We build a medium-sized industrial robot arm. One of its axes needs an AC servo motor with its pinion fitted, ready to bolt to the axis gearbox, for new arms and as a spare.

1. Volume is 4,000 a year. We aim at a works cost of 350 euros each.
2. The gearbox offers a flat face, a 75 mm locating bore and four tapped M8 holes on a 115 mm circle. The screws are driven from behind the motor. Gear oil must stay out of the motor and inside the joint.
3. The gearbox wheel needs a straight pinion: 45 teeth, module 1.5, 20 degrees. The teeth cover 30 to 36 mm ahead of the mounting face. Nothing may reach beyond 42 mm.
4. Ratings are 4.5 N m continuous at 3,000 rpm, bolted to the gearbox in 40 °C air; 13 N m for 2 s; and 5,000 rpm at most.
5. Our inverter has a 560 V DC link. It gives up to 380 V between lines, 4.5 A steady and 14 A for 2 s.
6. With all supplies cut, the shaft must hold at least 6.5 N m, also when worn or hot, and rock by no more than 1 degree in total. 24 V at 1 A is available to release it.
7. Room behind the mounting face is 115 mm square and 230 mm long, without leads. Mass is 8 kg at most.
8. The outside meets dust and splashes: IP54.
9. The controller reads a one-pole-pair resolver (7 V, 10 kHz) and winding thermistors. Its harness takes a nine-way plug of 4.14 mm pitch and a DE-9.
10. It should run 20,000 hours without regreasing. Brake and position sensor must be replaceable on a workshop bench.

# The design

**What the pinion does to the motor**

1. **Design load: 15 N m.** I add 2 N m to the peak for overshoot. The pitch radius is 1.5 × 45 / 2 = 33.75 mm, so the tooth force is 15 / 0.03375 / cos 20° = 473 N, 33 mm ahead of the mounting face. At rated torque it is 142 N.

2. **Bearings: 6205 in front, 6202 behind.** Their centres lie 11.5 and 170 mm behind the face. The front one carries 473 × 203 / 158.5 = 606 N at peak and 182 N at rated torque, against a rating of about 14 kN. Fatigue does not limit it; grease does, so both are shielded and filled with high-temperature grease. The front bearing is locked. The rear one floats against a 60 N wave washer, because the aluminium frame grows more than the shaft.

**Fitting a body between four screw heads**

3. **A 104 mm square with corner channels.** M8 heads are 13 mm wide, so their inner edges lie 57.5 − 6.5 = 51 mm from the axis. A round tube could be 102 mm across at most. Round a 91 mm bore that leaves a 5.5 mm wall, too thin for M4 screws along it. The square has metal at (28, 45) mm for them, and its 18.5 mm channels let heads and driver pass.

4. **Two ends clamped by four long screws.** Flange and rear cover locate in the housing by spigots. The alternative, separate screws at each end, doubles screws and tapping. The cost aim settles it.

5. **Brake inside, behind the motor.** A catalogue brake of this torque is about 103 mm across, which cannot pass between the heads whatever the housing. I design one of 84 mm and mount it on the rear cover, so both come off together.

**Torque from 4.5 A**

6. **Twelve teeth, eight poles, one coil per tooth.** The stack is 90 mm outside, 52 mm in the bore and 78.75 mm long. Rated torque needs a gap shear of 4.5 / (2π × 0.026² × 0.07875) = 13 kPa, moderate without a fan. Overlapping coils would have longer end turns and eat into the 23.5 mm of length in hand; these stand out 8.2 mm. With 168 turns a phase and an estimated 0.74 mWb a tooth, torque is 1.5 × 4 × 168 × 0.00074 × √2 = 1.05 N m per ampere. Forty turns a coil would give 1.0, and losses would then leave the shaft 2% short of rated torque at 4.5 A. So each coil has 42; five nested layers of this wire are 4.2 mm high, which the coil's space allows. At 5,000 rpm the motor then gives 524 × 1.05 / 3 × √3 = 318 V between lines before voltage drops.

7. **Surface magnets in two staggered rows.** Twelve slots and eight poles cog every 15 degrees, so a stagger of 7.5 degrees cancels the main ripple. Two like cores, placed back to back on one key, give it from one press tool. An aramid band holds the magnets and leaves a 0.5 mm gap.

8. **A pin behind the shrink fit.** The stack grips the housing by 0.1 mm. A housing at 88 °C loses (23.5 − 12) × 10⁻⁶ × 90 × 68 = 0.07 mm of it. A 4 mm pin therefore keys the stack: 15 / 0.045 = 333 N, or 27 MPa in shear. A wave spring and snap ring keep the stack on its shoulder.

**A pinion wider than its seal**

9. **Pinion pressed into the shaft.** It is 70.5 mm over the tips. In one piece with the shaft, it would force the 24 mm seal on over the 31 mm collar behind the bearing, which would ruin its lip, and need bar of over 70 mm where 31 mm is the shaft's largest diameter. The 12.03 mm shank sits in a 12 mm bore and should carry at least 35 N m, an estimate to be tested.

10. **Flanks left as hobbed.** We have no gear grinder, and bought-in grinding works against the cost aim. Teeth are thinned by 0.15 mm for quench distortion. At 17.7 m/s they will be louder than ground ones.

**Holding the arm without power**

11. **Six springs, one disc, two linings.** Six springs of 88 N at a mean radius of 29 mm on two faces hold 528 × 2 × 0.029 × 0.35 = 10.7 N m, and 7.7 N m if friction falls to 0.25. The 24 V coil takes 0.83 A and should pull about 850 N across the 0.2 mm gap.

12. **A broached square in the disc.** Play is 0.05 mm at the hub, acting at 14.3 mm, and 0.1 mm at the posts, acting at 37 mm. That is 0.35 degrees each way.

**Keeping oil and splashes out, bringing leads through**

13. **Seals.** A fluoroelastomer lip seal runs on the 24 mm track. O-rings close the gearbox face, both spigots and the cap.

14. **Leads.** Phase and thermistor leads run through a channel in the brake's rim. They and the brake's leads then pass a 21 × 10 mm window in the cover, which a split grommet closes under a plate. A tie inside takes any pull. The resolver cable leaves the cap's side through its own grommet with a crimped stop. Earth has its own M4 screw on the cover.

**How the pieces are made**

- Housing: 6063-T6 extrusion. Grooves and screw holes come with the section; all three seats are bored in one chucking.
- Flange and cover: A356 gravity die castings, since their hubs and screw bosses are thick. They need draft, 1.5 mm corners and 1 mm of machining stock.
- Laminations: stamped from 0.35 mm sheet. Cores: sintered, with only the bore ground.
- Pinion: 16MnCr5, forged, turned, hobbed and case-hardened, shank ground. Shaft: 42CrMo4, turned, hardened on the seal track and ground.
- Insulators, link ring and wire guard: moulded PBT-GF30 with draft.
- Brake plates: laser-cut and ground flat. Body, hub and posts: turned. Springs: coiled.
- Friction disc, bearing retainer and lead plate: laser-cut. Tie screws: cold-headed. Lead grommet: moulded NBR.
- Sensor cap: turned 6061-T6. Balance rings: turned brass.
- Bought: bearings, seals, magnets, resolver, wire, brake coil, linings, thermistors, plugs and standard fasteners.

**Assembly**

1. Weld the stack, insulate, wind, add thermistors and link ring, varnish.
2. Press in the key pin and shrink the stator into the housing at 150 °C. Add spring and snap ring.
3. Shrink rings and cores on the shaft. When cold, bond the magnets, wind the band, magnetise and balance.
4. Fit brake hub, rear bearing, retainer and front bearing, in that order, then the warm flange. Guide the rotor into the stator.
5. Build the brake and screw it to the cover. With 24 V applied, slide both on while drawing the leads through. Tighten the tie screws to 1.6 N m, then close the window.
6. Press in the lip seal, then the pinion, supporting the shaft's tail shoulder so that the bearings carry nothing.
7. Fit resolver and cap. Hold the rotor by direct current, turn the cap in its slots to zero, and tighten.

For service, the cap comes off by three screws. The cover and brake follow as one. Once the resolver's rotor is off too, a puller reaches the rear bearing.

**Check against the brief**

1. 350 euros: not costed, which must be done before release. Extrusion, one core tool, four tie screws and unground flanks serve it.
2. Mounting: bolt circle and driver access met; the screw heads clear the channel walls by 0.66 mm. The pilot has limits of 0 and −0.03 mm, as one over 75 mm might not enter the bore. Oil sealing: to be tested.
3. Pinion: met; teeth at 30 to 36 mm, foremost point 37.5 mm.
4. Ratings: continuous torque not yet shown. 4.5 A gives 4.7 N m in the air gap, and about 30 W of iron loss and friction take 30 / 314 = 0.1 N m of it at 3,000 rpm, which leaves 4.6 N m. That is under 3% in hand on an estimated flux. A field calculation must confirm the flux before release, or the stack must grow; then it is to be tested like the rest. The 13 N m peak takes 13.1 / 1.05 = 12.5 of the 14 A before saturation, which the same calculation must settle. Rated torque takes (4.5 + 0.1) / 1.05 = 4.38 A. Copper loss is then 3 × 4.38² × 1.37 = 79 W; I estimate 104 °C in the winding, below the thermistors' 130 °C.
5. Supply: rated torque takes 4.38 of the 4.5 A. At 5,000 rpm the hot motor gives 318 of the 380 V before the winding's drops, and cold magnets give more. Whether that speed is reached under load has to be worked out from the inductance. To be tested.
6. Holding: 7.7 N m at low friction, less 2% for each 0.1 mm of wear, and 0.7 degrees in total, met by calculation; friction to be tested. Release current met at 0.83 A; the pull with a hot coil and worn linings is still to be calculated.
7. Room: met, 104 mm square and 206.5 mm long. Mass: about 6.7 kg estimated, to be weighed.
8. IP54: to be tested.
9. Resolver, thermistors and plugs: met; one pole pair at 7 V and 10 kHz, three PTC beads, nine ways at 4.14 mm and a DE-9.
10. 20,000 hours: to be tested; grease and lip seal decide. Bench service: met.

Trade-offs I accept: a louder pinion; tie screw heads that lie under the gearbox face, so brake work means taking the motor off; and plug contacts that must be drawn before the cover comes right away.

The brake leaves with the motor, and the arm can then fall. Before anyone loosens the M8 screws, the arm must be propped or hung from a hoist, so that this axis carries no load. A service sheet packed with each motor must begin with this, and the rating label must repeat it as a warning. Neither wording is in the model yet; both are needed before release.

design.py (build123d, millimetres) builds the pieces and their assembly, and ends with product, the parts list, where each made piece names the folder of its shop programs. Its other words: bodies: what moves as one, the first standing still; joins: how the copies of a body hold; joints: a tree, each at 0 in the pose drawn; after: joints that move first; stops: copies that meet at the end of a range; springs: their two ends; cables: drawn only; order: each copy with the way it comes from, and how far; show: about six seconds of the product at work; part_of: the larger machine; in_place: wound, tied or threaded where it sits; yearly: how many are made in a year; spec: the ratings, loads, sizes and flows of such a product; drives: what moves each axis; tolerances: datums, sizes and fits that matter, by piece. Part 1 of 2:

FILE: design.py
"""AC servo motor with pinion for a robot axis: 12 slots, 8 poles, power-off brake, resolver.

Every piece is built along its own z, which is the motor's axis and points to the rear.
Names that end in _Z are distances behind the mounting face.
"""
import math

from build123d import *


# ---- Frame
WIDTH = 104
AXIS_HEIGHT = WIDTH / 2
FINE_DRAFT, DRAFT, CAST_DRAFT, CORE_DRAFT = 0.6, 1, 2, 3  # degrees: thin and other walls of mouldings; outside and inside of the castings
STOCK, CAST_R = 1, 1.5  # on cast faces that are machined; inside corners
LEAD_IN, EDGE = 0.5, 0.3  # chamfers of seats, and of other edges
SLIP, FRAME_SLIP = 0.04, 0.07  # clearance of small and of large spigots, taken off the shaft
M3, M4, M6 = 3, 4, 6
M3_CLEAR, M4_CLEAR, M3_CORE, M4_CORE = 3.4, 4.5, 2.5, 3.3
M3_PITCH, M4_PITCH = 0.5, 0.7
SEAL_CORD, SEAL_GROOVE_W, SEAL_GROOVE_DEPTH = 1.5, 2, 1.15  # static O-rings

# ---- Front flange
FLANGE_T, FLANGE_DIAGONAL = 12.5, 130
MOUNT_PCD, MOUNT_HOLE = 115, 9  # IEC 60072 bolt circle FF115, for four M8 screws
PILOT_D, PILOT_H, PILOT_LIMITS = 75, 7.5, (-0.03, 0)  # h7
RECESS_D, RECESS_DEPTH = 56.5, 1.5
FACE_RING_D, FACE_GROOVE_W, FACE_GROOVE_DEPTH = 85, 3, 1.5
FACE_RING_BORE, FACE_CORD = 81, 2  # the O-ring that seals to the gearbox
TIE_AT, TIE_SEAT_Z, NOTCH_W = (28, 45), 7, 8
TIE_HEAD, TIE_KEY = (7, 4), (3, 2.2)  # as ISO 4762 M4: diameter and height; across flats and depth
TIE_L, TIE_SHANK, TIE_THREAD_L = 172, 3.6, 20
LIP_SEAL = (24, 40, 7)  # DIN 3760: shaft, bore, width; the bearing passes clear over its track
LIP_SEAL_Z = RECESS_DEPTH - PILOT_H
SEAL_STOP_D, SEAL_STOP_T, BEARING_STOP_D = 36, 1.5, 45  # shoulders of the lip seal and of the bearing's outer ring
FRONT_BEARING, FRONT_BEARING_Z = (25, 52, 15), 4  # 6205 with C3 clearance, as both its rings sit tight
RETAINER_Z = FRONT_BEARING_Z + FRONT_BEARING[2]
RETAINER_NIP, FRONT_SEAT_FIT = 0.2, 0.02  # a ring of ISO 492 width, 14.88 to 15, always stands proud and is clamped; its seat is N7
FLANGE_END_Z = RETAINER_Z - RETAINER_NIP
FRONT_RING_Z = 15.5
FLANGE_POCKET = (60, 81, 4)  # inner and outer diameter, floor
RETAINER_D, RETAINER_BORE, RETAINER_T, RETAINER_PCD = 78, 44, 3, 66
RETAINER_ANGLES, RETAINER_TAP = (90, 210, 330), 9

# ---- Housing
HOUSING_L = 157
CHANNEL_AT, CHANNEL_R, EDGE_R = 33.5, 5, 1  # the corner channels leave room for the mounting screws' heads and driver
GROOVE_W, GROOVE_PITCH, GROOVE_FIRST = 2, 5, 6
GROOVE_DEPTH, GROOVES, FLUTE_DEPTH, FLUTES = 2.5, 4, 0.7, 2
FRONT_BORE, REAR_BORE = 88, 91
RELIEF_DEPTH, RELIEF_W = 0.3, 1  # undercut at the stator's shoulder
COVER_Z = FLANGE_T + HOUSING_L
LABEL, LABEL_R, LABEL_Z = (41, 27, 0.1), 1.5, 89.5

# ---- Stator
SLOTS, STATOR_D, STATOR_BORE, SHRINK_FIT = 12, 90, 52, 0.1
SHEET, SHEETS, STATOR_Z = 0.35, 225, 35.5
STACK = SHEET * SHEETS
TOOTH_W, SHOE_AT, YOKE_AT, SLOT_MOUTH, SLOT_R = 7, 27.5, 39.5, 2.6, 1
WELD_NOTCH_D, WELD_NOTCHES, WELD_ANGLE = 3, 4, 30
# A hot housing loses most of its grip, so a pin under the label keys the stack, and a wave spring under a snap ring keeps it on its shoulder.
PIN_D, PIN_L, PIN_HOLE, PIN_AT = 4, 8, 3.98, 43.3
KEY_NOTCH_W, KEY_NOTCH_AT, KEY_NOTCH_R = 4.2, 43, 0.5
STACK_SPRING = dict(bore=85.2, outer=89.6, sheet=0.6, high=2, waves=6)  # 150 N; it takes up 0.6 of the stack's length either way
SNAP_WIRE, SNAP_GAP, SNAP_GROOVE_R = 3.2, 20, 1.8  # DIN 7993 B
SNAP_Z = STATOR_Z + STACK + STACK_SPRING["high"] + SNAP_WIRE / 2
LINER_T, CUFF, LINER_PLAY = 0.25, 3, 0.2  # the liners stand out of the stack by their cuffs, and pass the insulators with play
WEDGE_T, BARRIER_T, WEDGE_PLAY, WEDGE_OVER = 1, 0.5, 0.05, 7  # a wedge shuts each slot, and its barrier parts the two phases
INSULATOR_D, INSULATOR_BORE, INSULATOR_T, SADDLE_R, WALL_T, OUTER_WALL_W = 84.6, 52.8, 1.6, 1, 1.3, 15
PEG_D, PEG_L, PEG_HOLE, PEG_AT, PEGS = 1.8, 2.5, 2, 40.8, 3  # behind one tooth of each phase
SADDLE_H = CUFF + SADDLE_R
COIL_FROM, COIL_TO = SHOE_AT + LINER_T + WEDGE_T + 2 * WEDGE_PLAY, YOKE_AT - LINER_T
COIL_GAP, COIL_BUILD, COIL_R = 1.1, 4.2, 4  # the winding needle passes between two coils; five layers of wire at most
COIL_END = SADDLE_H + COIL_BUILD  # how far the end turns stand out of the stack
COIL_END_Z = STATOR_Z + STACK + COIL_END
BEAD, BEAD_AT, BEAD_TEETH = (3, 4, 1.8), 37.7, (10, 11, 0)  # on the coils next to the star point
WALL_TOP = COIL_END + BEAD[2]
# The link ring lies on the rear insulator's walls. Each phase has its own channel; the leads run in the lane outside them.
LINK_RING_D, LINK_FLOOR, LINK_WALL_T, LINK_WALL_H, LINK_CHANNEL_W, LINK_LUG = 83, 1, 1.2, 2, 1.5, (1.4, 5.6, 1.6)
LINK_RING_Z = STATOR_Z + STACK + WALL_TOP
PHASES = ((35.8, 270), (33.1, 240), (30.4, 210))  # V, U and W: radius of the channel, angle of the first coil
LINK_SIDE, LINK_WINDOW_L, LINK_LUG_ANGLE = 4, 5.5, 75  # a link leaves its coil so many degrees off the tooth's middle, through a window of that length
LANE_AT, LANE_NOTCHES = (38.8, 40.8), ((212, 233), (242, 299), (338, 359))  # the leads rise through notches, into which they are laid from outside
LEAD_GUARD_ARC, LEAD_GUARD_H = 22, 18  # the outer wall rises between the leads and the friction disc

# ---- Rotor
POLES, CORE_D, CORE_L, CORE_BORE, CORE_FIT = 8, 44, 39.5, 28, 0.04  # two like cores, back to back on one key, give the skew
CORE_GRIP, CORE_KEYWAY_R = 0.02, 0.5  # sintered steel is brittle at a keyway: the cores sit lighter on the seat than the brass rings
CORE_GROUND_BORE = CORE_BORE + CORE_FIT - CORE_GRIP
RIB_W, RIB_H, CORE_LAND = 1.5, 0.8, 0.2  # ribs place the magnets
MAGNET_L, MAGNET_T, MAGNET_EDGE, MAGNET_ARC, SKEW, BOND = 39.4, 3.2, 1.2, 40.5, 7.5, 0.05
BAND_T, RING_T = 0.3, 3
ROTOR_D = CORE_D + 2 * MAGNET_T
ROTOR_Z, CORE_KEY_Z = STATOR_Z - RING_T, STATOR_Z + CORE_L

# ---- Pinion
MODULE, TEETH, PRESSURE_ANGLE, BACKLASH = 1.5, 45, 20, 0.15  # the shop has no gear grinder: the flanks stay as hobbed, with room for the quench's distortion
PINION_D = MODULE * (TEETH + 2)
GEAR_Z, GEAR_W, GEAR_HUB_D, GEAR_HUB_H = -36, 6, 28, 1.5
DISH_D, DISH_DEPTH = 59, 1.2
NECK_D, OIL_HOLE = 17.5, 3.5
SHANK_D, SHANK_L, SHANK_BORE_L, SHANK_FIT = 12, 20, 22, 0.03

# ---- Brake. It is screwed to the rear cover on the bench, and goes on and off with it, over the rear bearing.
BRAKE_D, BRAKE_PCD, BRAKE_BACK_Z = 84, 74, 164.5
BRAKE_BODY_L, BRAKE_BORE, BRAKE_PILOT_D, BRAKE_PILOT_H = 20, 36, 41, 2
BRAKE_POCKET, BRAKE_COIL_L = (49, 65, 15), 14.5  # the pocket's inner and outer diameter and depth
DOWEL_D, DOWEL_L, DOWEL_DEPTH, DOWEL_HOLE, DOWEL_CLEAR, DOWEL_ANGLE = 3, 8, 5, 2.98, 3.1, 30
AIR_GAP, ARMATURE_T, ARMATURE_BORE, END_PLATE_T, END_PLATE_BORE = 0.2, 4.8, 37, 2.8, 48
DISC_D, DISC_T, DISC_CORNER_R, LINING_BORE, LINING_T = 66, 2, 2.5, 50, 1.5  # the linings are ground to thickness once bonded, which sets the air gap
POST_D, POST_BORE, POST_EDGE, POST_PLAY, POST_L = 7, 4.2, 0.2, 0.2, AIR_GAP + ARMATURE_T + DISC_T + 2 * LINING_T
POST_ANGLES = (90, 210, 330)
SPRINGS, SPRING_D, SPRING_WIRE, SPRING_COILS, SPRING_FREE, SPRING_POCKET = 6, 6.3, 1.2, 8, 19.6, (6.8, 15)
SPRING_FITTED = SPRING_POCKET[1] + AIR_GAP
LEAD_WAY_AT, LEAD_WAY_W, LEAD_WAY_R, LEAD_ANGLE = 35, 20, 4.5, 270  # a channel in the rim for the stator's leads
COIL_EXIT_D, COIL_EXIT_AT = 4, 28.5
BRAKE_BODY_Z = BRAKE_BACK_Z - BRAKE_BODY_L
ARMATURE_Z = BRAKE_BODY_Z - AIR_GAP - ARMATURE_T
DISC_Z = ARMATURE_Z - LINING_T - DISC_T
POST_Z = BRAKE_BODY_Z - POST_L
END_PLATE_Z = POST_Z - END_PLATE_T
HUB_Z, HUB_L, HUB_BORE, HUB_FIT, HUB_STEM_D, HUB_NOSE_L = 126, 16, 20, 0.02, 32, 3  # the conical nose centres the disc before the square enters
HUB_D, HUB_SQUARE, HUB_SQUARE_L, HUB_PLAY = 46, 36, 6, 0.05
KEY_W, KEY_L, KEY_DEPTH, HUB_KEY_DEPTH = 6, 14, 3.5, 2.8  # DIN 6885 A
KEY_Z = HUB_Z + HUB_L / 2

# ---- Rear cover
COVER_T = 12.5
COVER_FLOOR, COVER_BOSS = 3.5, 2
COVER_POCKET, COVER_RIB = (44, 84), 20  # the screws' ribs are wide enough to carry the casting's risers
COVER_SPIGOT_L, REAR_RING_Z = COVER_Z - BRAKE_BACK_Z, 167.5
REAR_BEARING, REAR_BEARING_Z = (15, 35, 11), 164.5  # 6202
WAVE_WASHER = dict(bore=29, outer=34.6, sheet=0.4, high=1.7, waves=3)
REAR_SEAT_END_Z = REAR_BEARING_Z + REAR_BEARING[2] + WAVE_WASHER["high"]
CREEP_RING_Z, CREEP_GROOVE_D = 170, 37.5  # an O-ring keeps the floating outer ring from creeping
COVER_HOLE, BRAKE_SCREW_SEAT_Z, BRAKE_SCREW_RECESS = 24, 176.5, 9
SEALING_RING = (4.2, 8, 1)  # DIN 7603
# The leads and their contacts pass freely through a window; the grommet's halves are laid round them after, and a plate squeezes these.
GROMMET_AT, GROMMET_SLOT, GROMMET_SEAT, GROMMET_SEAT_DEPTH = 35, (21, 10), (24, 13), 1.7
GROMMET_LIP_T, GROMMET_SQUEEZE, GROMMET_PLAY, GROMMET_HOLE = 2, 0.1, 0.4, 5
LEAD_PLATE, LEAD_PLATE_WAY, LEAD_SCREW_PITCH, LEAD_PAD = (41, 14, 2), (15, 9), 32, (44, 17)
EARTH_AT, EARTH_ANGLE, EARTH_BOSS_D, EARTH_TAP, LUG_T = 35, 30, 10, 7.5, 0.75
LOCK_WASHER = (4.6, 7.6, 0.9)  # DIN 127 B M4, pressed flat
LUG_BARREL = (3.3, 6.2, 11)  # diameter; from and to, measured from the screw
CAP_Z = COVER_Z + COVER_T + COVER_BOSS

# ---- Sensor cap and resolver
CAP_D, CAP_H = 39, 22.5
CAP_FLANGE_D, CAP_FLANGE_T, CAP_PILOT_D, CAP_PILOT_H, CAP_ROOM_D, CAP_END_T = 55, 2, 36, 2, 30, 1.5
CAP_RING_D = 40.5
CAP_EXIT_D, CAP_EXIT_Z, CAP_EXIT_ANGLE = 6, 200, 152
CAP_SCREW_AT, CAP_SWING, CAP_TAP = 24, 15, 6.5  # with its screws eased, the cap turns in its slots to zero the resolver
CAP_WASHER = (3.2, 7, 0.5)  # ISO 7089 M3
BUSH_AT, BUSH_D, BUSH_HEAD, CABLE_STOP = 14.5, 6.4, (7, 1), (6.4, 1.8)  # the cable's grommet and its stop: diameter, length
RESOLVER_D, RESOLVER_GAP_D, RESOLVER_BORE, RESOLVER_L, RESOLVER_Z, RESOLVER_SLOTS = 32, 20, 8, 13.5, 182, 16
RESOLVER_ROTOR_L, RESOLVER_FLAT_AT = 12.5, 3  # the flat lies in line with the magnets' key
RESOLVER_SPRING = dict(bore=26.4, outer=31.6, sheet=0.4, high=1.6, waves=3)  # presses the stator to the cap's shoulder
RESOLVER_PIN_D, RESOLVER_PIN_L, RESOLVER_PIN_HOLE, RESOLVER_PIN_Z, RESOLVER_KEYWAY = 2.5, 5, 2.48, 190, (2.52, 1.7)  # clocks the stator
TERMINAL_BLOCK, TERMINAL_TURN = (9.5, 14, 8, 6), 270  # on the resolver's back: from and to radius, width, height; degrees from the cable
GUARD_BORE, GUARD_T, GUARD_PLAY, GUARD_POST = 13.4, 1, 0.2, (1.1, 1.4, 6)  # a sleeve round the nut, with two posts behind the cable's stop
GUARD_GATE_AT = 15.3  # a flat on its rim
GUARD_Z = RESOLVER_Z + RESOLVER_L

# ---- Shaft
NOSE_Z, NOSE_D, COLLAR_D, COLLAR_L, SHOULDER_Z = -20, 19, 21, 3.5, -7
STOP_D, TAIL_D, TAIL_END_Z, TRACK_END_Z = 31, 12, 202.7, -1.5
THREAD_RELIEF = 2
THREAD_Z = RESOLVER_Z + RESOLVER_ROTOR_L - THREAD_RELIEF  # the relief lies inside the resolver's rotor, so that the thread centres the washer
BEARING_FIT, FRONT_LIMITS, REAR_LIMITS = 0.005, (-0.003, 0.006), (-0.004, 0.004)  # k5, and its limits about the journals as drawn
FRONT_CLIP = dict(groove=23.9, lug=4.4, back=3, gap=4.2)  # DIN 471 25 x 1.2
HUB_CLIP = dict(groove=19, lug=4, back=2.6, gap=3.6)  # DIN 471 20 x 1.2
CLIP_T, CLIP_SLOT = 1.2, 1.3
TAIL_WASHER, NUT_FLATS, NUT_H = (6.4, 12, 1.6), 10, 5.2  # ISO 7089 and ISO 4032 M6

# ---- Leads
PHASE_D, SIGNAL_D, EARTH_D, SLEEVE_D, FEEDBACK_D, PAIR_D, LINK_D = 2, 1.5, 1.6, 5.3, 4, 1.2, 0.9
PHASE_SPREAD, SIGNAL_SPREAD = 1.2, 0.8  # the leads within their sleeves
SLEEVE_OFFSET, SLEEVE_END, TIE_STRAP = 3, (220, -63, 8), (2.5, 1)
PLUG_W, PLUG_L, PLUG_PITCH, PRONG_L = 14.5, 32, 4.14, 11
DSUB_FLANGE, DSUB_BACK, DSUB_PITCH = (30.8, 12.5, 1), (19, 10, 4.5), (2.77, 2.84)  # IEC 60807-3, shell E

UP = (Align.CENTER, Align.CENTER, Align.MIN)
DOWN = (Align.CENTER, Align.CENTER, Align.MAX)


def polar(radius, angle):
    return radius * math.cos(math.radians(angle)), radius * math.sin(math.radians(angle))


def slope(angle):
    return math.tan(math.radians(angle))


def half_section(points):
    """The sketch that a round piece is revolved from; points are (diameter, z)."""
    with BuildSketch(Plane.XZ) as section:
        with BuildLine():
            Polyline(*[(d / 2, z) for d, z in points], close=True)
        make_face()
    return section.sketch


def bush_points(bore, outer, length, edge=EDGE):
    return [(bore + 2 * edge, 0), (outer - 2 * edge, 0), (outer, edge), (outer, length - edge),
            (outer - 2 * edge, length), (bore + 2 * edge, length), (bore, length - edge), (bore, edge)]


def make_tube(bore, outer, length):
    with BuildPart() as tube:
        Cylinder(outer / 2, length, align=UP)
        Hole(bore / 2)
    return tube.part


def blind_thread(d, core, pitch, depth):
    """A tapped hole below z = 0, drilled three pitches deeper."""
    with BuildPart() as hole:
        Cylinder(d / 2, depth, align=DOWN)
        Cylinder(core / 2, depth + 3 * pitch, align=DOWN)
    return hole.part


def ring_groove(d, z):
    """An O-ring's groove in a spigot of diameter d, in the order of rising z."""
    root, near, far = d - 2 * SEAL_GROOVE_DEPTH, z - SEAL_GROOVE_W / 2, z + SEAL_GROOVE_W / 2
    return [(d - FRAME_SLIP, near), (root, near), (root, far), (d - FRAME_SLIP, far)]


TIE_POINTS = [(TIE_AT[0], TIE_AT[1]), (-TIE_AT[1], TIE_AT[0]), (-TIE_AT[0], -TIE_AT[1]), (TIE_AT[1], -TIE_AT[0])]
MOUNT_POINTS = [polar(MOUNT_PCD / 2, 45 + 90 * k) for k in range(4)]
RETAINER_POINTS = [polar(RETAINER_PCD / 2, a) for a in RETAINER_ANGLES]
POST_POINTS = [polar(BRAKE_PCD / 2, a) for a in POST_ANGLES]
SPRING_POINTS = [polar(BRAKE_PCD / 2, k * 360 / SPRINGS) for k in range(SPRINGS)]
CAP_SCREW_POINTS = [polar(CAP_SCREW_AT, a) for a in POST_ANGLES]
EARTH_POINT = polar(EARTH_AT, EARTH_ANGLE)
DOWEL_POINT = polar(BRAKE_PCD / 2, DOWEL_ANGLE)
GROMMET_POINT = polar(GROMMET_AT, LEAD_ANGLE)
LEAD_SCREW_POINTS = [(side * LEAD_SCREW_PITCH / 2, -GROMMET_AT) for side in (1, -1)]
PEG_POINTS = [polar(PEG_AT, k * 360 / PEGS) for k in range(PEGS)]
TOOTH = 360 / SLOTS
# Four coils in series make a phase; the star point lies in the free part of the outer channel. Each link is radius, from angle, to angle.
LINKS = [(radius, first - 3 * TOOTH * k - LINK_SIDE, first - 3 * TOOTH * (k + 1) + LINK_SIDE) for radius, first in PHASES for k in range(3)]
LINKS += [(PHASES[0][0], -TOOTH * k - LINK_SIDE, -TOOTH * (k + 1) + LINK_SIDE) for k in range(2)]
PHASE_WAYS = [(x - SLEEVE_OFFSET, y) for x, y in (polar(PHASE_SPREAD, a) for a in (90, 330, 210))]
BRAKE_WAYS, THERMISTOR_WAYS = ([(SLEEVE_OFFSET + side * SIGNAL_SPREAD, row * SIGNAL_SPREAD) for side in (1, -1)] for row in (1, -1))


# ================================================================ frame

def body_outline():
    """The square with its four corner channels, shared by housing and rear cover."""
    notch = WIDTH - 2 * CHANNEL_AT
    with BuildSketch() as outline:
        Rectangle(WIDTH, WIDTH)
        with GridLocations(WIDTH, WIDTH, 2, 2):
            RectangleRounded(notch, notch, CHANNEL_R, mode=Mode.SUBTRACT)
        fillet([v for v in outline.vertices() if max(abs(v.X), abs(v.Y)) > WIDTH / 2 - 0.1], EDGE_R)
    return outline.sketch


def housing_section():
    """The extruded section, without its bore."""
    places = [GROOVE_FIRST + k * GROOVE_PITCH for k in range(FLUTES + GROOVES)]
    with BuildSketch() as section:
        add(body_outline())
        with PolarLocations(WIDTH / 2, 4):
            with Locations(*[(0, side * y) for y in places[FLUTES:] for side in (1, -1)]):
                SlotOverall(2 * GROOVE_DEPTH, GROOVE_W, mode=Mode.SUBTRACT)
        with PolarLocations(WIDTH / 2 + GROOVE_W / 2 - FLUTE_DEPTH, 2):  # shallow flutes where the wall is thinnest
            with Locations(*[(0, side * y) for y in places[:FLUTES] for side in (1, -1)]):
                Circle(GROOVE_W / 2, mode=Mode.SUBTRACT)
        with Locations(*TIE_POINTS):
            Circle(M4_CLEAR / 2, mode=Mode.SUBTRACT)
    return section.sketch


def housing_bore():
    """From the rear: cover's seat, stator's seat and shoulder, flange's seat."""
    shoulder = STATOR_Z - FLANGE_T
    mouth, root = shoulder + STACK + 5, STATOR_D + 2 * RELIEF_DEPTH
    return [(REAR_BORE + 2 * LEAD_IN, HOUSING_L), (REAR_BORE, HOUSING_L - 0.9), (REAR_BORE, mouth + 1.5), (STATOR_D, mouth),
            (STATOR_D, shoulder + RELIEF_W), (root, shoulder + RELIEF_W), (root, shoulder), (FRONT_BORE, shoulder), (FRONT_BORE, 1), (FRONT_BORE + 2 * LEAD_IN, 0)]


def make_housing():
    with BuildPart() as housing:
        extrude(housing_section(), amount=HOUSING_L)
        revolve(half_section([(0, HOUSING_L), *housing_bore(), (0, 0)]), Axis.Z, mode=Mode.SUBTRACT)
        with Locations((0, 0, SNAP_Z - FLANGE_T)):  # the snap ring's groove
            Torus((STATOR_D + SNAP_WIRE) / 2 - SNAP_GROOVE_R, SNAP_GROOVE_R, mode=Mode.SUBTRACT)
        with BuildSketch(Plane.XZ):  # the key pin's hole
            with Locations((0, LABEL_Z - FLANGE_T)):
                Circle(PIN_HOLE / 2)
        extrude(amount=-WIDTH, mode=Mode.SUBTRACT)
    return housing.part


def pockets(inner, outer, ribs, z):
    """A ring-shaped pocket, parted by ribs; each is (angle, width)."""
    with BuildSketch(Plane.XY.offset(z)) as ring:
        Circle(outer / 2)
        Circle(inner / 2, mode=Mode.SUBTRACT)
        for a, w in ribs:
            with Locations(polar((inner + outer) / 4, a)):
                Rectangle(outer / 2, w, rotation=a, mode=Mode.SUBTRACT)
        fillet(ring.vertices(), 2.5)
    return ring.sketch


def rings(part, z, near):
    """The round edges about the axis at height z whose diameter is within 2 mm of near."""
    circles = part.edges().filter_by(GeomType.CIRCLE).filter_by_position(Axis.Z, z - 0.01, z + 0.01)
    return [e for e in circles if abs(2 * e.radius - near) < 2 and Vector(e.arc_center.X, e.arc_center.Y).length < 0.01]


def flange_casting():
    """The front flange as it leaves the die, which parts at the plate's back. The bearing's seat is cast solid: a riser stands on it."""
    back, end, tip = FLANGE_T + STOCK, FLANGE_END_Z + STOCK, -PILOT_H - STOCK
    pilot, spigot, throat, recess = PILOT_D + 2 * STOCK, FRONT_BORE + 2 * STOCK, SEAL_STOP_D - 2 * STOCK, RECESS_D - 2 * STOCK
    taper, parting = 2 * slope(CORE_DRAFT), WIDTH + 2 * STOCK * slope(CAST_DRAFT)  # flush with the housing, once faced
    with BuildPart() as casting:
        with BuildSketch(Plane.XY.offset(back)):
            Rectangle(parting, parting)
            Circle(FLANGE_DIAGONAL / 2, mode=Mode.INTERSECT)
        extrude(amount=-back - STOCK, taper=CAST_DRAFT)
        revolve(half_section([(0, tip), (pilot, tip), (pilot + taper * PILOT_H, -STOCK), (0, -STOCK)]), Axis.Z)
        revolve(half_section([(0, back), (spigot + taper * (end - back), back), (spigot, end), (0, end)]), Axis.Z)
        floor, shoulder = LIP_SEAL_Z - STOCK, FRONT_BEARING_Z + STOCK
        revolve(half_section([(0, tip), (recess, tip), (recess - taper * RECESS_DEPTH, floor), (throat, floor),
                              (throat - taper * (shoulder - floor), shoulder), (0, shoulder)]), Axis.Z, mode=Mode.SUBTRACT)
        fillet(rings(casting, back, spigot) + rings(casting, -STOCK, pilot) + rings(casting, floor, recess) + rings(casting, shoulder, throat - 1), CAST_R)
        inner, outer, pocket_floor = FLANGE_POCKET
        ribs = [rib for a in RETAINER_ANGLES for rib in ((a, 2 * M4), (a + 60, 3))]
        extrude(pockets(inner, outer, ribs, end), amount=pocket_floor - end, taper=CORE_DRAFT, mode=Mode.SUBTRACT)
        fillet(casting.edges().filter_by_position(Axis.Z, pocket_floor - 0.01, pocket_floor + 0.01), CAST_R)
    return casting.part


def flange_turned():
    """The turned outline, from the pilot's rim round the outside to the bore and the recess."""
    tip, end, spigot, seat = -PILOT_H, FLANGE_END_Z, FRONT_BORE - FRAME_SLIP, FRONT_BEARING[1] - FRONT_SEAT_FIT
    front = [(PILOT_D - 2 * LEAD_IN, tip), (PILOT_D, tip + LEAD_IN), (PILOT_D, 0), (FLANGE_DIAGONAL + 2, 0)]
    back = [(FLANGE_DIAGONAL + 2, FLANGE_T), (spigot, FLANGE_T), *ring_groove(FRONT_BORE, FRONT_RING_Z), (spigot, end - LEAD_IN), (spigot - 2 * LEAD_IN, end)]
    stop = LIP_SEAL_Z + LIP_SEAL[2]
    bore = [(seat + 2 * LEAD_IN, end), (seat, end - LEAD_IN), (seat, FRONT_BEARING_Z), (BEARING_STOP_D, FRONT_BEARING_Z),
            (BEARING_STOP_D, stop + SEAL_STOP_T), (SEAL_STOP_D, stop + SEAL_STOP_T)]
    recess = [(SEAL_STOP_D, stop), (LIP_SEAL[1], stop), (LIP_SEAL[1], LIP_SEAL_Z + 0.8), (LIP_SEAL[1] + 0.6, LIP_SEAL_Z), (RECESS_D, LIP_SEAL_Z), (RECESS_D, tip)]
    return front, back, bore, recess


def make_front_flange():
    with BuildPart() as flange:
        add(flange_casting())
        revolve(half_section(sum(flange_turned(), [])), Axis.Z, mode=Mode.INTERSECT)
        with BuildSketch():  # O-ring groove in the mounting face
            Circle((FACE_RING_D + FACE_GROOVE_W) / 2)
            Circle((FACE_RING_D - FACE_GROOVE_W) / 2, mode=Mode.SUBTRACT)
        extrude(amount=FACE_GROOVE_DEPTH, mode=Mode.SUBTRACT)
        with BuildSketch():  # notches for the tie screws' heads, open to the sides
            with PolarLocations(0, 4):
                with Locations((TIE_AT[0], TIE_AT[1] + NOTCH_W)):
                    SlotCenterToCenter(2 * NOTCH_W, NOTCH_W, rotation=90)
        extrude(amount=TIE_SEAT_Z, mode=Mode.SUBTRACT)
        with Locations(*MOUNT_POINTS):
            Hole(MOUNT_HOLE / 2)
        with Locations(*TIE_POINTS):
            Hole(M4_CLEAR / 2)
        with Locations(*[(x, y, FLANGE_END_Z) for x, y in RETAINER_POINTS]):
            add(blind_thread(M4, M4_CORE, M4_PITCH, RETAINER_TAP), mode=Mode.SUBTRACT)
    return flange.part


def cover_casting():
    """The rear cover as it leaves the die, which parts at the joint face. The bearing's seat is cast solid: a riser stands on it."""
    end, top = -COVER_SPIGOT_L - STOCK, CAP_Z - COVER_Z + STOCK
    floor, nose = COVER_T - COVER_FLOOR, end - BRAKE_PILOT_H
    spigot, pilot, sink = REAR_BORE + 2 * STOCK, CAP_PILOT_D - 2 * STOCK, top - CAP_PILOT_H
    taper, boss = 2 * slope(CORE_DRAFT), BRAKE_PILOT_D + 2 * STOCK
    with BuildPart() as casting:
        extrude(Plane.XY.offset(-STOCK) * body_outline(), amount=COVER_T + STOCK, taper=CAST_DRAFT)
        revolve(half_section([(0, nose), (boss, nose), (boss + taper * BRAKE_PILOT_H, end), (spigot, end), (spigot + taper * COVER_SPIGOT_L, -STOCK), (0, -STOCK)]), Axis.Z)
        with BuildSketch(Plane.XY.offset(COVER_T)) as pad:  # seat of the cap, the earth lug and the lead plate
            Circle(CAP_FLANGE_D / 2)
            with Locations(Rot(0, 0, EARTH_ANGLE) * Pos(EARTH_AT - 8, 0)):
                SlotCenterToCenter(16, EARTH_BOSS_D)
            with Locations((0, -GROMMET_AT - LEAD_PAD[1] / 2)):
                RectangleRounded(LEAD_PAD[0], GROMMET_AT, 5, align=(Align.CENTER, Align.MIN))
            fillet(pad.vertices().filter_by(lambda v: abs(Vector(v.X, v.Y).length - CAP_FLANGE_D / 2) < 0.01 and abs(v.Y) > 0.01), 2)
        extrude(amount=top - COVER_T, taper=5)
        fillet(casting.faces().filter_by(Axis.Z).filter_by_position(Axis.Z, COVER_T - 0.01, COVER_T + 0.01)[0].inner_wires()[0].edges(), CAST_R)
        revolve(half_section([(0, sink), (pilot - 0.3, sink), (pilot, top), (0, top)]), Axis.Z, mode=Mode.SUBTRACT)
        fillet(rings(casting, -STOCK, spigot), CAST_R)
        ribs = [*[(a, COVER_RIB) for a in POST_ANGLES], (EARTH_ANGLE, 2 * M4)]  # screws and dowel end in ribs
        extrude(pockets(*COVER_POCKET, ribs, end), amount=floor - end, taper=CORE_DRAFT, mode=Mode.SUBTRACT)
        fillet(casting.edges().filter_by_position(Axis.Z, floor - 0.01, floor + 0.01), CAST_R)
    return casting.part


def cover_turned():
    """The turned outlines of the rear cover: at the front, in the bearing's seat, and at the seats of cap and resolver."""
    end, top, spigot, seat, pilot = -COVER_SPIGOT_L, CAP_Z - COVER_Z, REAR_BORE - FRAME_SLIP, REAR_BEARING[1] + 0.015, BRAKE_PILOT_D - SLIP
    nose, near, far = end - BRAKE_PILOT_H, *(CREEP_RING_Z - COVER_Z + side * SEAL_GROOVE_W / 2 for side in (-1, 1))
    front = [(pilot - 2 * LEAD_IN, nose), (pilot, nose + LEAD_IN), (pilot, end), (spigot - 2 * LEAD_IN, end), (spigot, end + 0.9),
             *ring_groove(REAR_BORE, REAR_RING_Z - COVER_Z), (spigot, 0), (FLANGE_DIAGONAL, 0)]
    bore = [(seat + 2 * LEAD_IN, nose), (seat, nose + 2 * LEAD_IN), (seat, near), (CREEP_GROOVE_D, near), (CREEP_GROOVE_D, far), (seat, far), (seat, REAR_SEAT_END_Z - COVER_Z)]
    step = top - CAP_PILOT_H - 0.1
    sink = [(CAP_PILOT_D + 0.6, top), (CAP_PILOT_D, top - 0.3), (CAP_PILOT_D, step), (RESOLVER_D, step), (RESOLVER_D, RESOLVER_Z - RESOLVER_SPRING["high"] - COVER_Z)]
    return front, bore, sink


def make_rear_cover():
    front, bore, sink = cover_turned()
    top = sink[0][1]
    with BuildPart() as cover:
        add(cover_casting())
        revolve(half_section([*front, (FLANGE_DIAGONAL, top), *sink, (COVER_HOLE, sink[-1][1]), (COVER_HOLE, bore[-1][1]), *bore[::-1]]), Axis.Z, mode=Mode.INTERSECT)
        with BuildSketch(Plane.XY.offset(top)):  # O-ring groove under the cap
            Circle((CAP_RING_D + SEAL_GROOVE_W) / 2)
            Circle((CAP_RING_D - SEAL_GROOVE_W) / 2, mode=Mode.SUBTRACT)
        extrude(amount=-SEAL_GROOVE_DEPTH, mode=Mode.SUBTRACT)
        with Locations(*TIE_POINTS):
            Hole(M4 / 2)
        with Locations(*[(x, y, COVER_T) for x, y in POST_POINTS]):  # the brake screws' heads lie sunk, on sealing rings
            CounterBoreHole(M4_CLEAR / 2, BRAKE_SCREW_RECESS / 2, COVER_Z + COVER_T - BRAKE_SCREW_SEAT_Z)
        with Locations((*DOWEL_POINT, -COVER_SPIGOT_L)):
            Cylinder(DOWEL_HOLE / 2, DOWEL_DEPTH + 1, align=UP, mode=Mode.SUBTRACT)
        with Locations(*[(x, y, top) for x, y in CAP_SCREW_POINTS]):
            add(blind_thread(M3, M3_CORE, M3_PITCH, CAP_TAP), mode=Mode.SUBTRACT)
        with Locations((*EARTH_POINT, top)):
            add(blind_thread(M4, M4_CORE, M4_PITCH, EARTH_TAP), mode=Mode.SUBTRACT)
        with Locations(*[(x, y, top) for x, y in LEAD_SCREW_POINTS]):
            Hole(M3 / 2, COVER_BOSS + COVER_FLOOR + 1)
        for size, depth in ((GROMMET_SEAT, GROMMET_SEAT_DEPTH), (GROMMET_SLOT, COVER_BOSS + COVER_FLOOR + LEAD_IN)):
            with BuildSketch(Plane.XY.offset(top)):  # the leads' window and the seat of the grommet's lip
                with Locations(GROMMET_POINT):
                    SlotOverall(*size)
            extrude(amount=-depth, mode=Mode.SUBTRACT)
    return cover.part


def cap_turned():
    pilot, seat_end = CAP_PILOT_D - SLIP, GUARD_Z + GUARD_T - CAP_Z
    foot = [(pilot - 0.6, -CAP_PILOT_H), (pilot, 0.3 - CAP_PILOT_H), (pilot, 0), (CAP_FLANGE_D, 0), (CAP_FLANGE_D, CAP_FLANGE_T)]
    dome = [(CAP_D, CAP_FLANGE_T), (CAP_D, CAP_H - LEAD_IN), (CAP_D - 2 * LEAD_IN, CAP_H)]
    bore = [(RESOLVER_D + 0.64, -CAP_PILOT_H), (RESOLVER_D + SLIP, 0.3 - CAP_PILOT_H), (RESOLVER_D + SLIP, seat_end),
            (CAP_ROOM_D, seat_end), (CAP_ROOM_D, CAP_H - CAP_END_T)]
    return foot, dome, bore


def make_sensor_cap():
    foot, dome, bore = cap_turned()
    with BuildPart() as cap:
        revolve(half_section([*foot, *dome, (0, CAP_H), (0, CAP_H - CAP_END_T), *bore[::-1]]), Axis.Z)
        with BuildSketch(Plane.YZ):  # the feedback cable leaves along +x
            with Locations((0, CAP_EXIT_Z - CAP_Z)):
                Circle(CAP_EXIT_D / 2)
        extrude(amount=CAP_D, mode=Mode.SUBTRACT)
        with BuildSketch(Plane.YZ):  # the resolver's pin lies opposite
            with Locations((0, RESOLVER_PIN_Z - CAP_Z)):
                Circle(RESOLVER_PIN_HOLE / 2)
        extrude(amount=-CAP_D, mode=Mode.SUBTRACT)
        with BuildSketch():
            with BuildLine(mode=Mode.PRIVATE):
                swing = CenterArc((0, 0), CAP_SCREW_AT, -CAP_SWING, 2 * CAP_SWING)
            with PolarLocations(0, len(POST_ANGLES), POST_ANGLES[0] - CAP_EXIT_ANGLE):
                SlotArc(swing, M3_CLEAR)
        extrude(amount=CAP_FLANGE_T, mode=Mode.SUBTRACT)
    return cap.part


def make_wire_guard():
    """Keeps the resolver's wires off the nut, and the cable from being pushed in. The cable lies along +x."""
    near, far, wide, _ = TERMINAL_BLOCK
    thick, post_w, high = GUARD_POST
    with BuildPart() as guard:
        with BuildSketch():
            Circle((RESOLVER_D - GUARD_PLAY) / 2)
            Circle(GUARD_BORE / 2, mode=Mode.SUBTRACT)
            with Locations(Rot(0, 0, TERMINAL_TURN) * Pos(near - GUARD_PLAY, 0)):
                Rectangle(far, wide + 2 * GUARD_PLAY, align=(Align.MIN, Align.CENTER), mode=Mode.SUBTRACT)
            with Locations((RESOLVER_PIN_L - CAP_D / 2 + GUARD_PLAY, 0)):  # passes the pin
                Rectangle(RESOLVER_PIN_L, RESOLVER_PIN_D + 2 * GUARD_PLAY, align=(Align.MAX, Align.CENTER), mode=Mode.SUBTRACT)
            with Locations((0, GUARD_GATE_AT)):  # keeps the gate's stub off the cap's bore
                Rectangle(RESOLVER_D, GUARD_T, align=(Align.CENTER, Align.MIN), mode=Mode.SUBTRACT)
        extrude(amount=GUARD_T)
        with BuildSketch(Plane.XY.offset(GUARD_T)):
            Circle(GUARD_BORE / 2 + GUARD_T)
            Circle(GUARD_BORE / 2, mode=Mode.SUBTRACT)
        extrude(amount=CAP_Z + CAP_H - CAP_END_T - GUARD_PLAY - GUARD_Z - GUARD_T, taper=FINE_DRAFT)
        with BuildSketch(Plane.XY.offset(GUARD_T)):
            with Locations((BUSH_AT - BUSH_HEAD[1] - CABLE_STOP[1] - (GUARD_PLAY + thick) / 2, 0)):
                with GridLocations(0, FEEDBACK_D + GUARD_PLAY + post_w, 1, 2):
                    Rectangle(thick, post_w)
        extrude(amount=high, taper=FINE_DRAFT)
    return guard.part


def retainer_outline():
    with BuildSketch() as outline:
        Circle(RETAINER_D / 2)
        Circle(RETAINER_BORE / 2, mode=Mode.SUBTRACT)
        with Locations(*RETAINER_POINTS):
            Circle(M4_CLEAR / 2, mode=Mode.SUBTRACT)
    return outline.sketch


def make_bearing_retainer():
    with BuildPart() as retainer:
        extrude(retainer_outline(), amount=RETAINER_T)
    return retainer.part


def tie_screw_points(thread_d):
    """From the tip to the head's top; the head bears on z = 0."""
    head, high = TIE_HEAD
    run_out = TIE_THREAD_L - TIE_L
    return [(0, -TIE_L), (thread_d - 2 * LEAD_IN, -TIE_L), (thread_d, LEAD_IN - TIE_L), (thread_d, run_out), (TIE_SHANK, run_out + EDGE),
            (TIE_SHANK, -EDGE), (TIE_SHANK + 2 * EDGE, 0), (head, 0), (head, high - EDGE), (head - 2 * EDGE, high), (0, high)]


def make_tie_screw():
    with BuildPart() as screw:
        revolve(half_section(tie_screw_points(M4)), Axis.Z)
        with BuildSketch(Plane.XY.offset(TIE_HEAD[1])):
            RegularPolygon(TIE_KEY[0] / 2, 6, major_radius=False)
        extrude(amount=-TIE_KEY[1], mode=Mode.SUBTRACT)
    return screw.part


def make_power_grommet():
    """One of two like halves, which part along both sleeves. The lip lies on z = 0."""
    with BuildPart() as grommet:
        with BuildSketch():
            SlotOverall(*(size - GROMMET_PLAY for size in GROMMET_SEAT))
        extrude(amount=GROMMET_LIP_T)
        with BuildSketch():  # the collar lines the plate's hole
            SlotOverall(*(size - GROMMET_PLAY for size in LEAD_PLATE_WAY))
        extrude(amount=GROMMET_LIP_T + LEAD_PLATE[2])
        with BuildSketch():
            SlotOverall(*(size + GROMMET_SQUEEZE for size in GROMMET_SLOT))
        extrude(amount=GROMMET_SEAT_DEPTH - COVER_BOSS - COVER_FLOOR)
        chamfer(grommet.edges().group_by(Axis.Z)[0], LEAD_IN)
        with GridLocations(2 * SLEEVE_OFFSET, 0, 2, 1):
            Hole(GROMMET_HOLE / 2)
        split(bisect_by=Plane.XZ)
    return grommet.part


def lead_plate_outline():
    with BuildSketch() as outline:
        RectangleRounded(LEAD_PLATE[0], LEAD_PLATE[1], 3)
        SlotOverall(*LEAD_PLATE_WAY, mode=Mode.SUBTRACT)
        with GridLocations(LEAD_SCREW_PITCH, 0, 2, 1):
            Circle(M3_CLEAR / 2, mode=Mode.SUBTRACT)
    return outline.sketch


def make_lead_plate():
    with BuildPart() as plate:
        extrude(lead_plate_outline(), amount=LEAD_PLATE[2])
    return plate.part


def make_rating_label():
    with BuildPart() as label:
        with BuildSketch():
            RectangleRounded(LABEL[0], LABEL[1], LABEL_R)
        extrude(amount=LABEL[2])
    return label.part


# ================================================================ stator

def slot_shapes(inset):
    """The twelve slots, lined to that thickness. Tooth 0 lies on +x."""
    with BuildSketch() as slots:
        RegularPolygon(YOKE_AT - inset, SLOTS, major_radius=False, rotation=180 / SLOTS)
        RegularPolygon(SHOE_AT + inset, SLOTS, major_radius=False, rotation=180 / SLOTS, mode=Mode.SUBTRACT)
        with PolarLocations((SHOE_AT + YOKE_AT) / 2, SLOTS):
            Rectangle(YOKE_AT - SHOE_AT + 2, TOOTH_W + 2 * inset, mode=Mode.SUBTRACT)
        on_flank = lambda v: abs(math.degrees(math.atan2(v.Y, v.X)) % (360 / SLOTS) - 180 / SLOTS) > 1
        fillet(slots.vertices().filter_by(on_flank), SLOT_R - inset)
    return slots.sketch


def slot_mouths(width):
    with BuildSketch() as mouths:
        with PolarLocations(SHOE_AT + 0.5, SLOTS, 180 / SLOTS):
            Rectangle(7, width)
    return mouths.sketch


def lamination_outline():
    with BuildSketch() as outline:
        Circle((STATOR_D + SHRINK_FIT) / 2)
        Circle(STATOR_BORE / 2, mode=Mode.SUBTRACT)
        add(slot_shapes(0), mode=Mode.SUBTRACT)
        add(slot_mouths(SLOT_MOUTH), mode=Mode.SUBTRACT)
        with PolarLocations(STATOR_D / 2, WELD_NOTCHES, WELD_ANGLE):  # the weld beads lie sunk, behind a tooth
            Circle(WELD_NOTCH_D / 2, mode=Mode.SUBTRACT)
        with Locations(*PEG_POINTS):
            Circle(PEG_HOLE / 2, mode=Mode.SUBTRACT)
        with Locations((0, KEY_NOTCH_AT)):  # runs over the key pin
            RectangleRounded(KEY_NOTCH_W, KEY_NOTCH_W, KEY_NOTCH_R, align=(Align.CENTER, Align.MIN), mode=Mode.SUBTRACT)
    return outline.sketch


def make_stator_lamination():
    with BuildPart() as lamination:
        extrude(lamination_outline(), amount=SHEET)
    return lamination.part


def first_slot():
    """The sector between tooth 0 and tooth 1."""
    with BuildSketch() as sector:
        Polygon((0, 0), (STATOR_D, 0), polar(STATOR_D, TOOTH), align=None)
    return sector.sketch


def make_slot_liner():
    with BuildPart() as liner:
        with BuildSketch():
            add(slot_shapes(0))
            add(slot_shapes(LINER_T), mode=Mode.SUBTRACT)
            add(slot_mouths(SLOT_MOUTH), mode=Mode.SUBTRACT)
            add(first_slot(), mode=Mode.INTERSECT)
        extrude(amount=STACK + 2 * CUFF)
    return liner.part


def make_slot_wedge():
    """It lies on the liner's lips from flank to flank; its barrier runs out to the yoke."""
    with BuildPart() as wedge:
        with BuildSketch():
            RegularPolygon(COIL_FROM - WEDGE_PLAY, SLOTS, major_radius=False, rotation=TOOTH / 2)
            Rectangle(STATOR_D / 2, BARRIER_T, rotation=TOOTH / 2, align=(Align.MIN, Align.CENTER))
            add(slot_shapes(LINER_T + WEDGE_PLAY), mode=Mode.INTERSECT)
            add(first_slot(), mode=Mode.INTERSECT)
        extrude(amount=STACK + 2 * WEDGE_OVER)
    return wedge.part


def make_end_insulator():
    """It lies on the stack's end and stays out of the slots, so that the coils lie on the liners."""
    saddle_w, inner, outer = TOOTH_W - 2 * LINER_PLAY, SHOE_AT - LINER_PLAY, YOKE_AT + LINER_PLAY
    with BuildPart() as insulator:
        with BuildSketch():  # plate over yoke and teeth
            Circle(INSULATOR_D / 2)
            Circle(INSULATOR_BORE / 2, mode=Mode.SUBTRACT)
            add(slot_shapes(-LINER_PLAY), mode=Mode.SUBTRACT)
            add(slot_mouths(SLOT_MOUTH + 2 * LINER_PLAY), mode=Mode.SUBTRACT)
        extrude(amount=INSULATOR_T)
        with BuildPart(mode=Mode.PRIVATE) as tooth:
            with BuildSketch(Plane.YZ.offset(inner + WALL_T / 2)) as saddle:  # backs the cuffs, and takes the wire over their edge
                with Locations((0, INSULATOR_T)):
                    Rectangle(saddle_w, SADDLE_H - INSULATOR_T, align=(Align.CENTER, Align.MIN))
                fillet(saddle.vertices().group_by(Axis.Y)[-1], SADDLE_R)
            extrude(amount=outer - inner)
            with BuildSketch(Plane.XY.offset(INSULATOR_T)):  # walls that keep the end turns in and carry the link ring
                with Locations((inner + WALL_T / 2, 0)):
                    Rectangle(WALL_T, saddle_w + 2 * LINER_PLAY)
                with Locations((outer + WALL_T / 2, 0)):
                    Rectangle(WALL_T, OUTER_WALL_W)
            extrude(amount=WALL_TOP - INSULATOR_T, taper=DRAFT)
        with PolarLocations(0, SLOTS):
            add(tooth.part)
        with BuildSketch():  # the saddles are cored from below
            with PolarLocations((inner + outer) / 2, SLOTS):
                RectangleRounded(outer - inner - 2 * INSULATOR_T, saddle_w - 2 * INSULATOR_T, 0.5)
        extrude(amount=SADDLE_H - INSULATOR_T, taper=DRAFT, mode=Mode.SUBTRACT)
        with Locations(*PEG_POINTS):
            Cylinder(PEG_D / 2, PEG_L, align=DOWN)
        chamfer(insulator.edges().group_by(Axis.Z)[0], EDGE)
    return insulator.part


def make_stator_coil():
    """42 turns of 0.85 mm wire round tooth 0, on the liners and the saddles."""
    lined = TOOTH_W + 2 * LINER_T
    with BuildPart() as coil:  # the turns' envelope
        for at in (COIL_FROM, COIL_TO):
            with BuildSketch(Plane.YZ.offset(at)):
                RectangleRounded(2 * (at * slope(TOOTH / 2) - COIL_GAP), STACK + 2 * COIL_END, COIL_R)
        loft()
        with BuildSketch(Plane.YZ):
            RectangleRounded(lined, STACK + 2 * SADDLE_H, SADDLE_R)
        extrude(amount=STATOR_D, mode=Mode.SUBTRACT)
        with BuildSketch():  # the slots' round corners
            with Locations((COIL_TO, lined / 2), (COIL_TO, -lined / 2)):
                RegularPolygon(SLOT_R - LINER_T, 4)
        extrude(amount=STACK / 2 + CUFF, both=True, mode=Mode.SUBTRACT)
    return coil.part


def sector(inner, outer, start, end):
    """A piece of a ring between two radii and two rising angles."""
    with BuildSketch() as piece:
        Circle(outer)
        Circle(inner, mode=Mode.SUBTRACT)
        Polygon((0, 0), polar(2 * outer, start), polar(2 * outer, end), align=None, mode=Mode.INTERSECT)
    return piece.sketch


def make_link_ring():
    """Carries the links, the star point and the leads, and holds the PTC beads on their coils."""
    half = LINK_CHANNEL_W / 2
    walls = [PHASES[0][0] + half, *[radius - half - LINK_WALL_T for radius, _ in PHASES]]
    lane, top = walls[0] + LINK_WALL_T, LINK_FLOOR + LINK_WALL_H
    comb = [(2 * (wall + side * LINK_WALL_T), z) for wall in walls for side, z in ((1, LINK_FLOOR), (1, top), (0, top), (0, LINK_FLOOR))]
    with BuildPart() as ring:
        revolve(half_section([(2 * walls[-1], 0), (LINK_RING_D, 0), (LINK_RING_D, LINK_FLOOR), *comb[:-1]]), Axis.Z)
        for z, draft in ((top, 0), (LEAD_GUARD_H, (LEAD_GUARD_H - top) * slope(FINE_DRAFT))):  # the leads' guard
            arc = LEAD_GUARD_ARC / 2 - math.degrees(draft / lane)
            with BuildSketch(Plane.XY.offset(z)):
                add(sector(walls[0] + draft, lane - draft, LEAD_ANGLE - arc, LEAD_ANGLE + arc))
        loft()
        with BuildSketch():  # lugs between the insulator's walls centre and clock it
            with PolarLocations(YOKE_AT + 1, 3, LINK_LUG_ANGLE):
                Rectangle(*LINK_LUG[:2])
        extrude(amount=-LINK_LUG[2], taper=5)
        with BuildSketch():  # windows for the links' ends, notches for the leads
            for radius, start, end in LINKS:
                arc = math.degrees(LINK_WINDOW_L / radius)
                add([sector(radius - half, radius + half, a, b) for a, b in ((start - arc, start + 1), (end - 1, end + arc))])
            add([sector(lane, LINK_RING_D, *notch) for notch in LANE_NOTCHES])
        extrude(amount=LINK_FLOOR, mode=Mode.SUBTRACT)
    return ring.part


def make_ptc_bead():
    with BuildPart() as bead:
        with BuildSketch():
            RectangleRounded(BEAD[0], BEAD[1], 1)
        extrude(amount=BEAD[2])
    return bead.part

# ================================================================ rotor

def shaft_turned():
    """From the nose to the tail."""
    track, front, rear, core = LIP_SEAL[0], FRONT_BEARING[0] + BEARING_FIT, REAR_BEARING[0] + BEARING_FIT, CORE_BORE + CORE_FIT
    hub, free, tail, hub_end = HUB_BORE + HUB_FIT, HUB_BORE - SLIP, RESOLVER_BORE - 0.03, HUB_Z + HUB_L
    rear_end, thread_end = REAR_BEARING_Z + REAR_BEARING[2] + 0.5, THREAD_Z + THREAD_RELIEF
    clip = lambda before, groove, after, z: [(before, z), (groove, z), (groove, z + CLIP_SLOT), (after, z + CLIP_SLOT)]
    nose = [(COLLAR_D - 1.6, NOSE_Z), (COLLAR_D, NOSE_Z + 0.8), (COLLAR_D, NOSE_Z + COLLAR_L), (NOSE_D, NOSE_Z + COLLAR_L + 2.5), (NOSE_D, SHOULDER_Z),
            (track - 1, SHOULDER_Z), (track, SHOULDER_Z + 1.2), (track, TRACK_END_Z), (front, TRACK_END_Z + 1.5),
            *clip(front, FRONT_CLIP["groove"], front, FRONT_BEARING_Z - CLIP_SLOT), (front, RETAINER_Z), (STOP_D, RETAINER_Z), (STOP_D, ROTOR_Z)]
    rest = [(core, ROTOR_Z), (core, HUB_Z - LEAD_IN), (core - 1, HUB_Z), (hub, HUB_Z), *clip(hub, HUB_CLIP["groove"], free, hub_end),
            (free, REAR_BEARING_Z - 0.3), (free - 0.6, REAR_BEARING_Z), (rear, REAR_BEARING_Z), (rear, rear_end - LEAD_IN), (rear - 1, rear_end),
            (TAIL_D, rear_end), (TAIL_D, RESOLVER_Z), (tail, RESOLVER_Z), (tail, THREAD_Z - EDGE), (tail - 2 * EDGE, THREAD_Z),
            (M6 - 1.4, THREAD_Z), (M6 - 1.4, thread_end), (M6, thread_end), (M6, TAIL_END_Z - 0.7), (M6 - 1.4, TAIL_END_Z)]
    return nose, rest


def make_shaft():
    nose, rest = shaft_turned()
    bore = [(0, NOSE_Z + SHANK_BORE_L + 2), (SHANK_D, NOSE_Z + SHANK_BORE_L), (SHANK_D, NOSE_Z + LEAD_IN), (SHANK_D + 2 * LEAD_IN, NOSE_Z)]
    with BuildPart() as shaft:
        revolve(half_section([*bore, *nose, *rest, (0, TAIL_END_Z)]), Axis.Z)
        for seat, z in ((CORE_BORE, CORE_KEY_Z), (HUB_BORE, KEY_Z)):
            with BuildSketch(Plane.YZ.offset(seat / 2 - KEY_DEPTH)):  # keyways for the rotor cores and the brake hub
                with Locations((0, z)):
                    SlotOverall(KEY_L, KEY_W, rotation=90)
            extrude(amount=KEY_W, mode=Mode.SUBTRACT)
        with Locations((RESOLVER_FLAT_AT, 0, RESOLVER_Z + EDGE)):  # the resolver's flat
            Box(RESOLVER_BORE, RESOLVER_BORE, THREAD_Z - RESOLVER_Z, align=(Align.MIN, Align.CENTER, Align.MIN), mode=Mode.SUBTRACT)
    return shaft.part


def core_outline():
    """The keyway lies on +x, and the magnets' beds half the skew beside it."""
    with BuildSketch() as outline:
        Circle(CORE_D / 2)
        with PolarLocations(CORE_D / 2, POLES, (360 / POLES + SKEW) / 2):
            RectangleRounded(2 * RIB_H, RIB_W, EDGE)
    return outline.sketch


def core_hole(bore):
    with BuildSketch() as hole:
        Circle(bore / 2)
        RectangleRounded(CORE_BORE / 2 + HUB_KEY_DEPTH, KEY_W, CORE_KEYWAY_R, align=(Align.MIN, Align.CENTER))
    return hole.sketch


def core_pressing(bore):
    """Each lead-in ends in a land, so that the punches have no feather edge."""
    land, mouth = CORE_BORE + 2 * CORE_LAND, CORE_BORE + 2 * (CORE_LAND + LEAD_IN)
    with BuildPart() as core:
        with BuildSketch():
            add(core_outline())
            add(core_hole(bore), mode=Mode.SUBTRACT)
        extrude(amount=CORE_L)
        for end, way in ((0, 1), (CORE_L, -1)):
            revolve(half_section([(0, end), (mouth, end), (land, end + way * LEAD_IN), (0, end + way * LEAD_IN)]), Axis.Z, mode=Mode.SUBTRACT)
    return core.part


def make_rotor_core():
    return core_pressing(CORE_GROUND_BORE)


def make_balance_ring():
    with BuildPart() as ring:
        revolve(half_section(bush_points(CORE_BORE, ROTOR_D, RING_T)), Axis.Z)
    return ring.part


def make_rotor_magnet():
    seat, edge, half = CORE_D / 2 + BOND, CORE_D / 2 + MAGNET_EDGE, MAGNET_ARC / 2
    with BuildPart() as magnet:
        with BuildSketch():
            with BuildLine():
                ThreePointArc(polar(seat, -half), (seat, 0), polar(seat, half))
                Line(polar(seat, half), polar(edge, half))
                ThreePointArc(polar(edge, half), (ROTOR_D / 2, 0), polar(edge, -half))
                Line(polar(edge, -half), polar(seat, -half))
            make_face()
        extrude(amount=MAGNET_L)
    return magnet.part


def make_magnet_band():
    return make_tube(ROTOR_D + SLIP, ROTOR_D + 2 * BAND_T, 2 * (CORE_L + RING_T))


def gear_outline():
    """Involute teeth; a tooth lies on +x."""
    pitch, tip, root = MODULE * TEETH / 2, PINION_D / 2, MODULE * (TEETH / 2 - 1.25)
    base = pitch * math.cos(math.radians(PRESSURE_ANGLE))
    unrolled = lambda r: math.tan(math.acos(base / r)) - math.acos(base / r)
    half = lambda r: math.degrees((math.pi * MODULE / 2 - BACKLASH) / (2 * pitch) + unrolled(pitch) - unrolled(r))
    foot, step = root + 0.38 * MODULE, 360 / TEETH
    radii = (foot, pitch, tip)
    with BuildSketch() as gear:
        with BuildLine():
            for a in [k * step for k in range(TEETH)]:
                ThreePointArc(*[polar(r, a - half(r)) for r in radii])
                Line(polar(tip, a - half(tip)), polar(tip, a + half(tip)))
                ThreePointArc(*[polar(r, a + half(r)) for r in radii])
                ThreePointArc(polar(foot, a + half(foot)), polar(root, a + step / 2), polar(foot, a + step - half(foot)))
        make_face()
    return gear.sketch


def pinion_turned():
    """The blank, from the hub's face round to the shank's end; z = 0 is the shoulder that meets the shaft."""
    face, shank = GEAR_Z - NOSE_Z, SHANK_D + SHANK_FIT
    hub, dish, back = face - GEAR_HUB_H, face + DISH_DEPTH, face + GEAR_W
    front = [(GEAR_HUB_D, hub), (GEAR_HUB_D + 1.4, dish - 0.8), (GEAR_HUB_D + 4, dish), (DISH_D - 3, dish), (DISH_D, face), (PINION_D - 0.6, face), (PINION_D, face + 0.3)]
    rear = [(PINION_D, back - 0.3), (PINION_D - 0.6, back), (NECK_D + 2, back), (NECK_D, back + 1), (NECK_D, 0), (shank + 2 * EDGE, 0), (shank, EDGE), (shank, SHANK_L - 1.5), (shank - 1, SHANK_L)]
    return front, rear


def make_pinion():
    front, rear = pinion_turned()
    hub = front[0][1]
    with BuildPart() as pinion:
        revolve(half_section([(OIL_HOLE, hub + LEAD_IN), (OIL_HOLE + 2 * LEAD_IN, hub), *front, *rear, (OIL_HOLE, SHANK_L)]), Axis.Z)
        extrude(gear_outline(), amount=2 * SHANK_L, both=True, mode=Mode.INTERSECT)
    return pinion.part


# ================================================================ brake

def brake_outline(bore):
    with BuildSketch() as outline:
        Circle(BRAKE_D / 2)
        Circle(bore / 2, mode=Mode.SUBTRACT)
        with Locations(polar(LEAD_WAY_AT, LEAD_ANGLE)):
            RectangleRounded(LEAD_WAY_W, LEAD_WAY_W, LEAD_WAY_R, align=(Align.CENTER, Align.MAX), mode=Mode.SUBTRACT)
    return outline.sketch


def brake_body_turned():
    """The rim from the front, and the bore from the back, where it takes the cover's pilot."""
    floor = BRAKE_BODY_L - BRAKE_PILOT_H - 0.2
    rim = [(BRAKE_D - 2 * EDGE, 0), (BRAKE_D, EDGE), (BRAKE_D, BRAKE_BODY_L - LEAD_IN), (BRAKE_D - 2 * LEAD_IN, BRAKE_BODY_L)]
    bore = [(BRAKE_PILOT_D + 2 * EDGE, BRAKE_BODY_L), (BRAKE_PILOT_D, BRAKE_BODY_L - EDGE), (BRAKE_PILOT_D, floor), (BRAKE_BORE, floor),
            (BRAKE_BORE, LEAD_IN), (BRAKE_BORE + 2 * LEAD_IN, 0)]
    return rim, bore


def make_brake_body():
    with BuildPart() as body:
        revolve(half_section(sum(brake_body_turned(), [])), Axis.Z)
        extrude(brake_outline(BRAKE_BORE - 1), amount=BRAKE_BODY_L, mode=Mode.INTERSECT)
        with BuildSketch():  # the coil's pocket, between the poles
            Circle(BRAKE_POCKET[1] / 2)
            Circle(BRAKE_POCKET[0] / 2, mode=Mode.SUBTRACT)
        extrude(amount=BRAKE_POCKET[2], mode=Mode.SUBTRACT)
        with Locations(*SPRING_POINTS):
            Cylinder(SPRING_POCKET[0] / 2, SPRING_POCKET[1], align=UP, mode=Mode.SUBTRACT)
        with Locations(*POST_POINTS):  # tapped through: posts at the front, cover at the back
            Hole(M4 / 2)
        with Locations(polar(COIL_EXIT_AT, LEAD_ANGLE)):
            Hole(COIL_EXIT_D / 2)
        with Locations(DOWEL_POINT):
            Hole(DOWEL_CLEAR / 2)
    return body.part
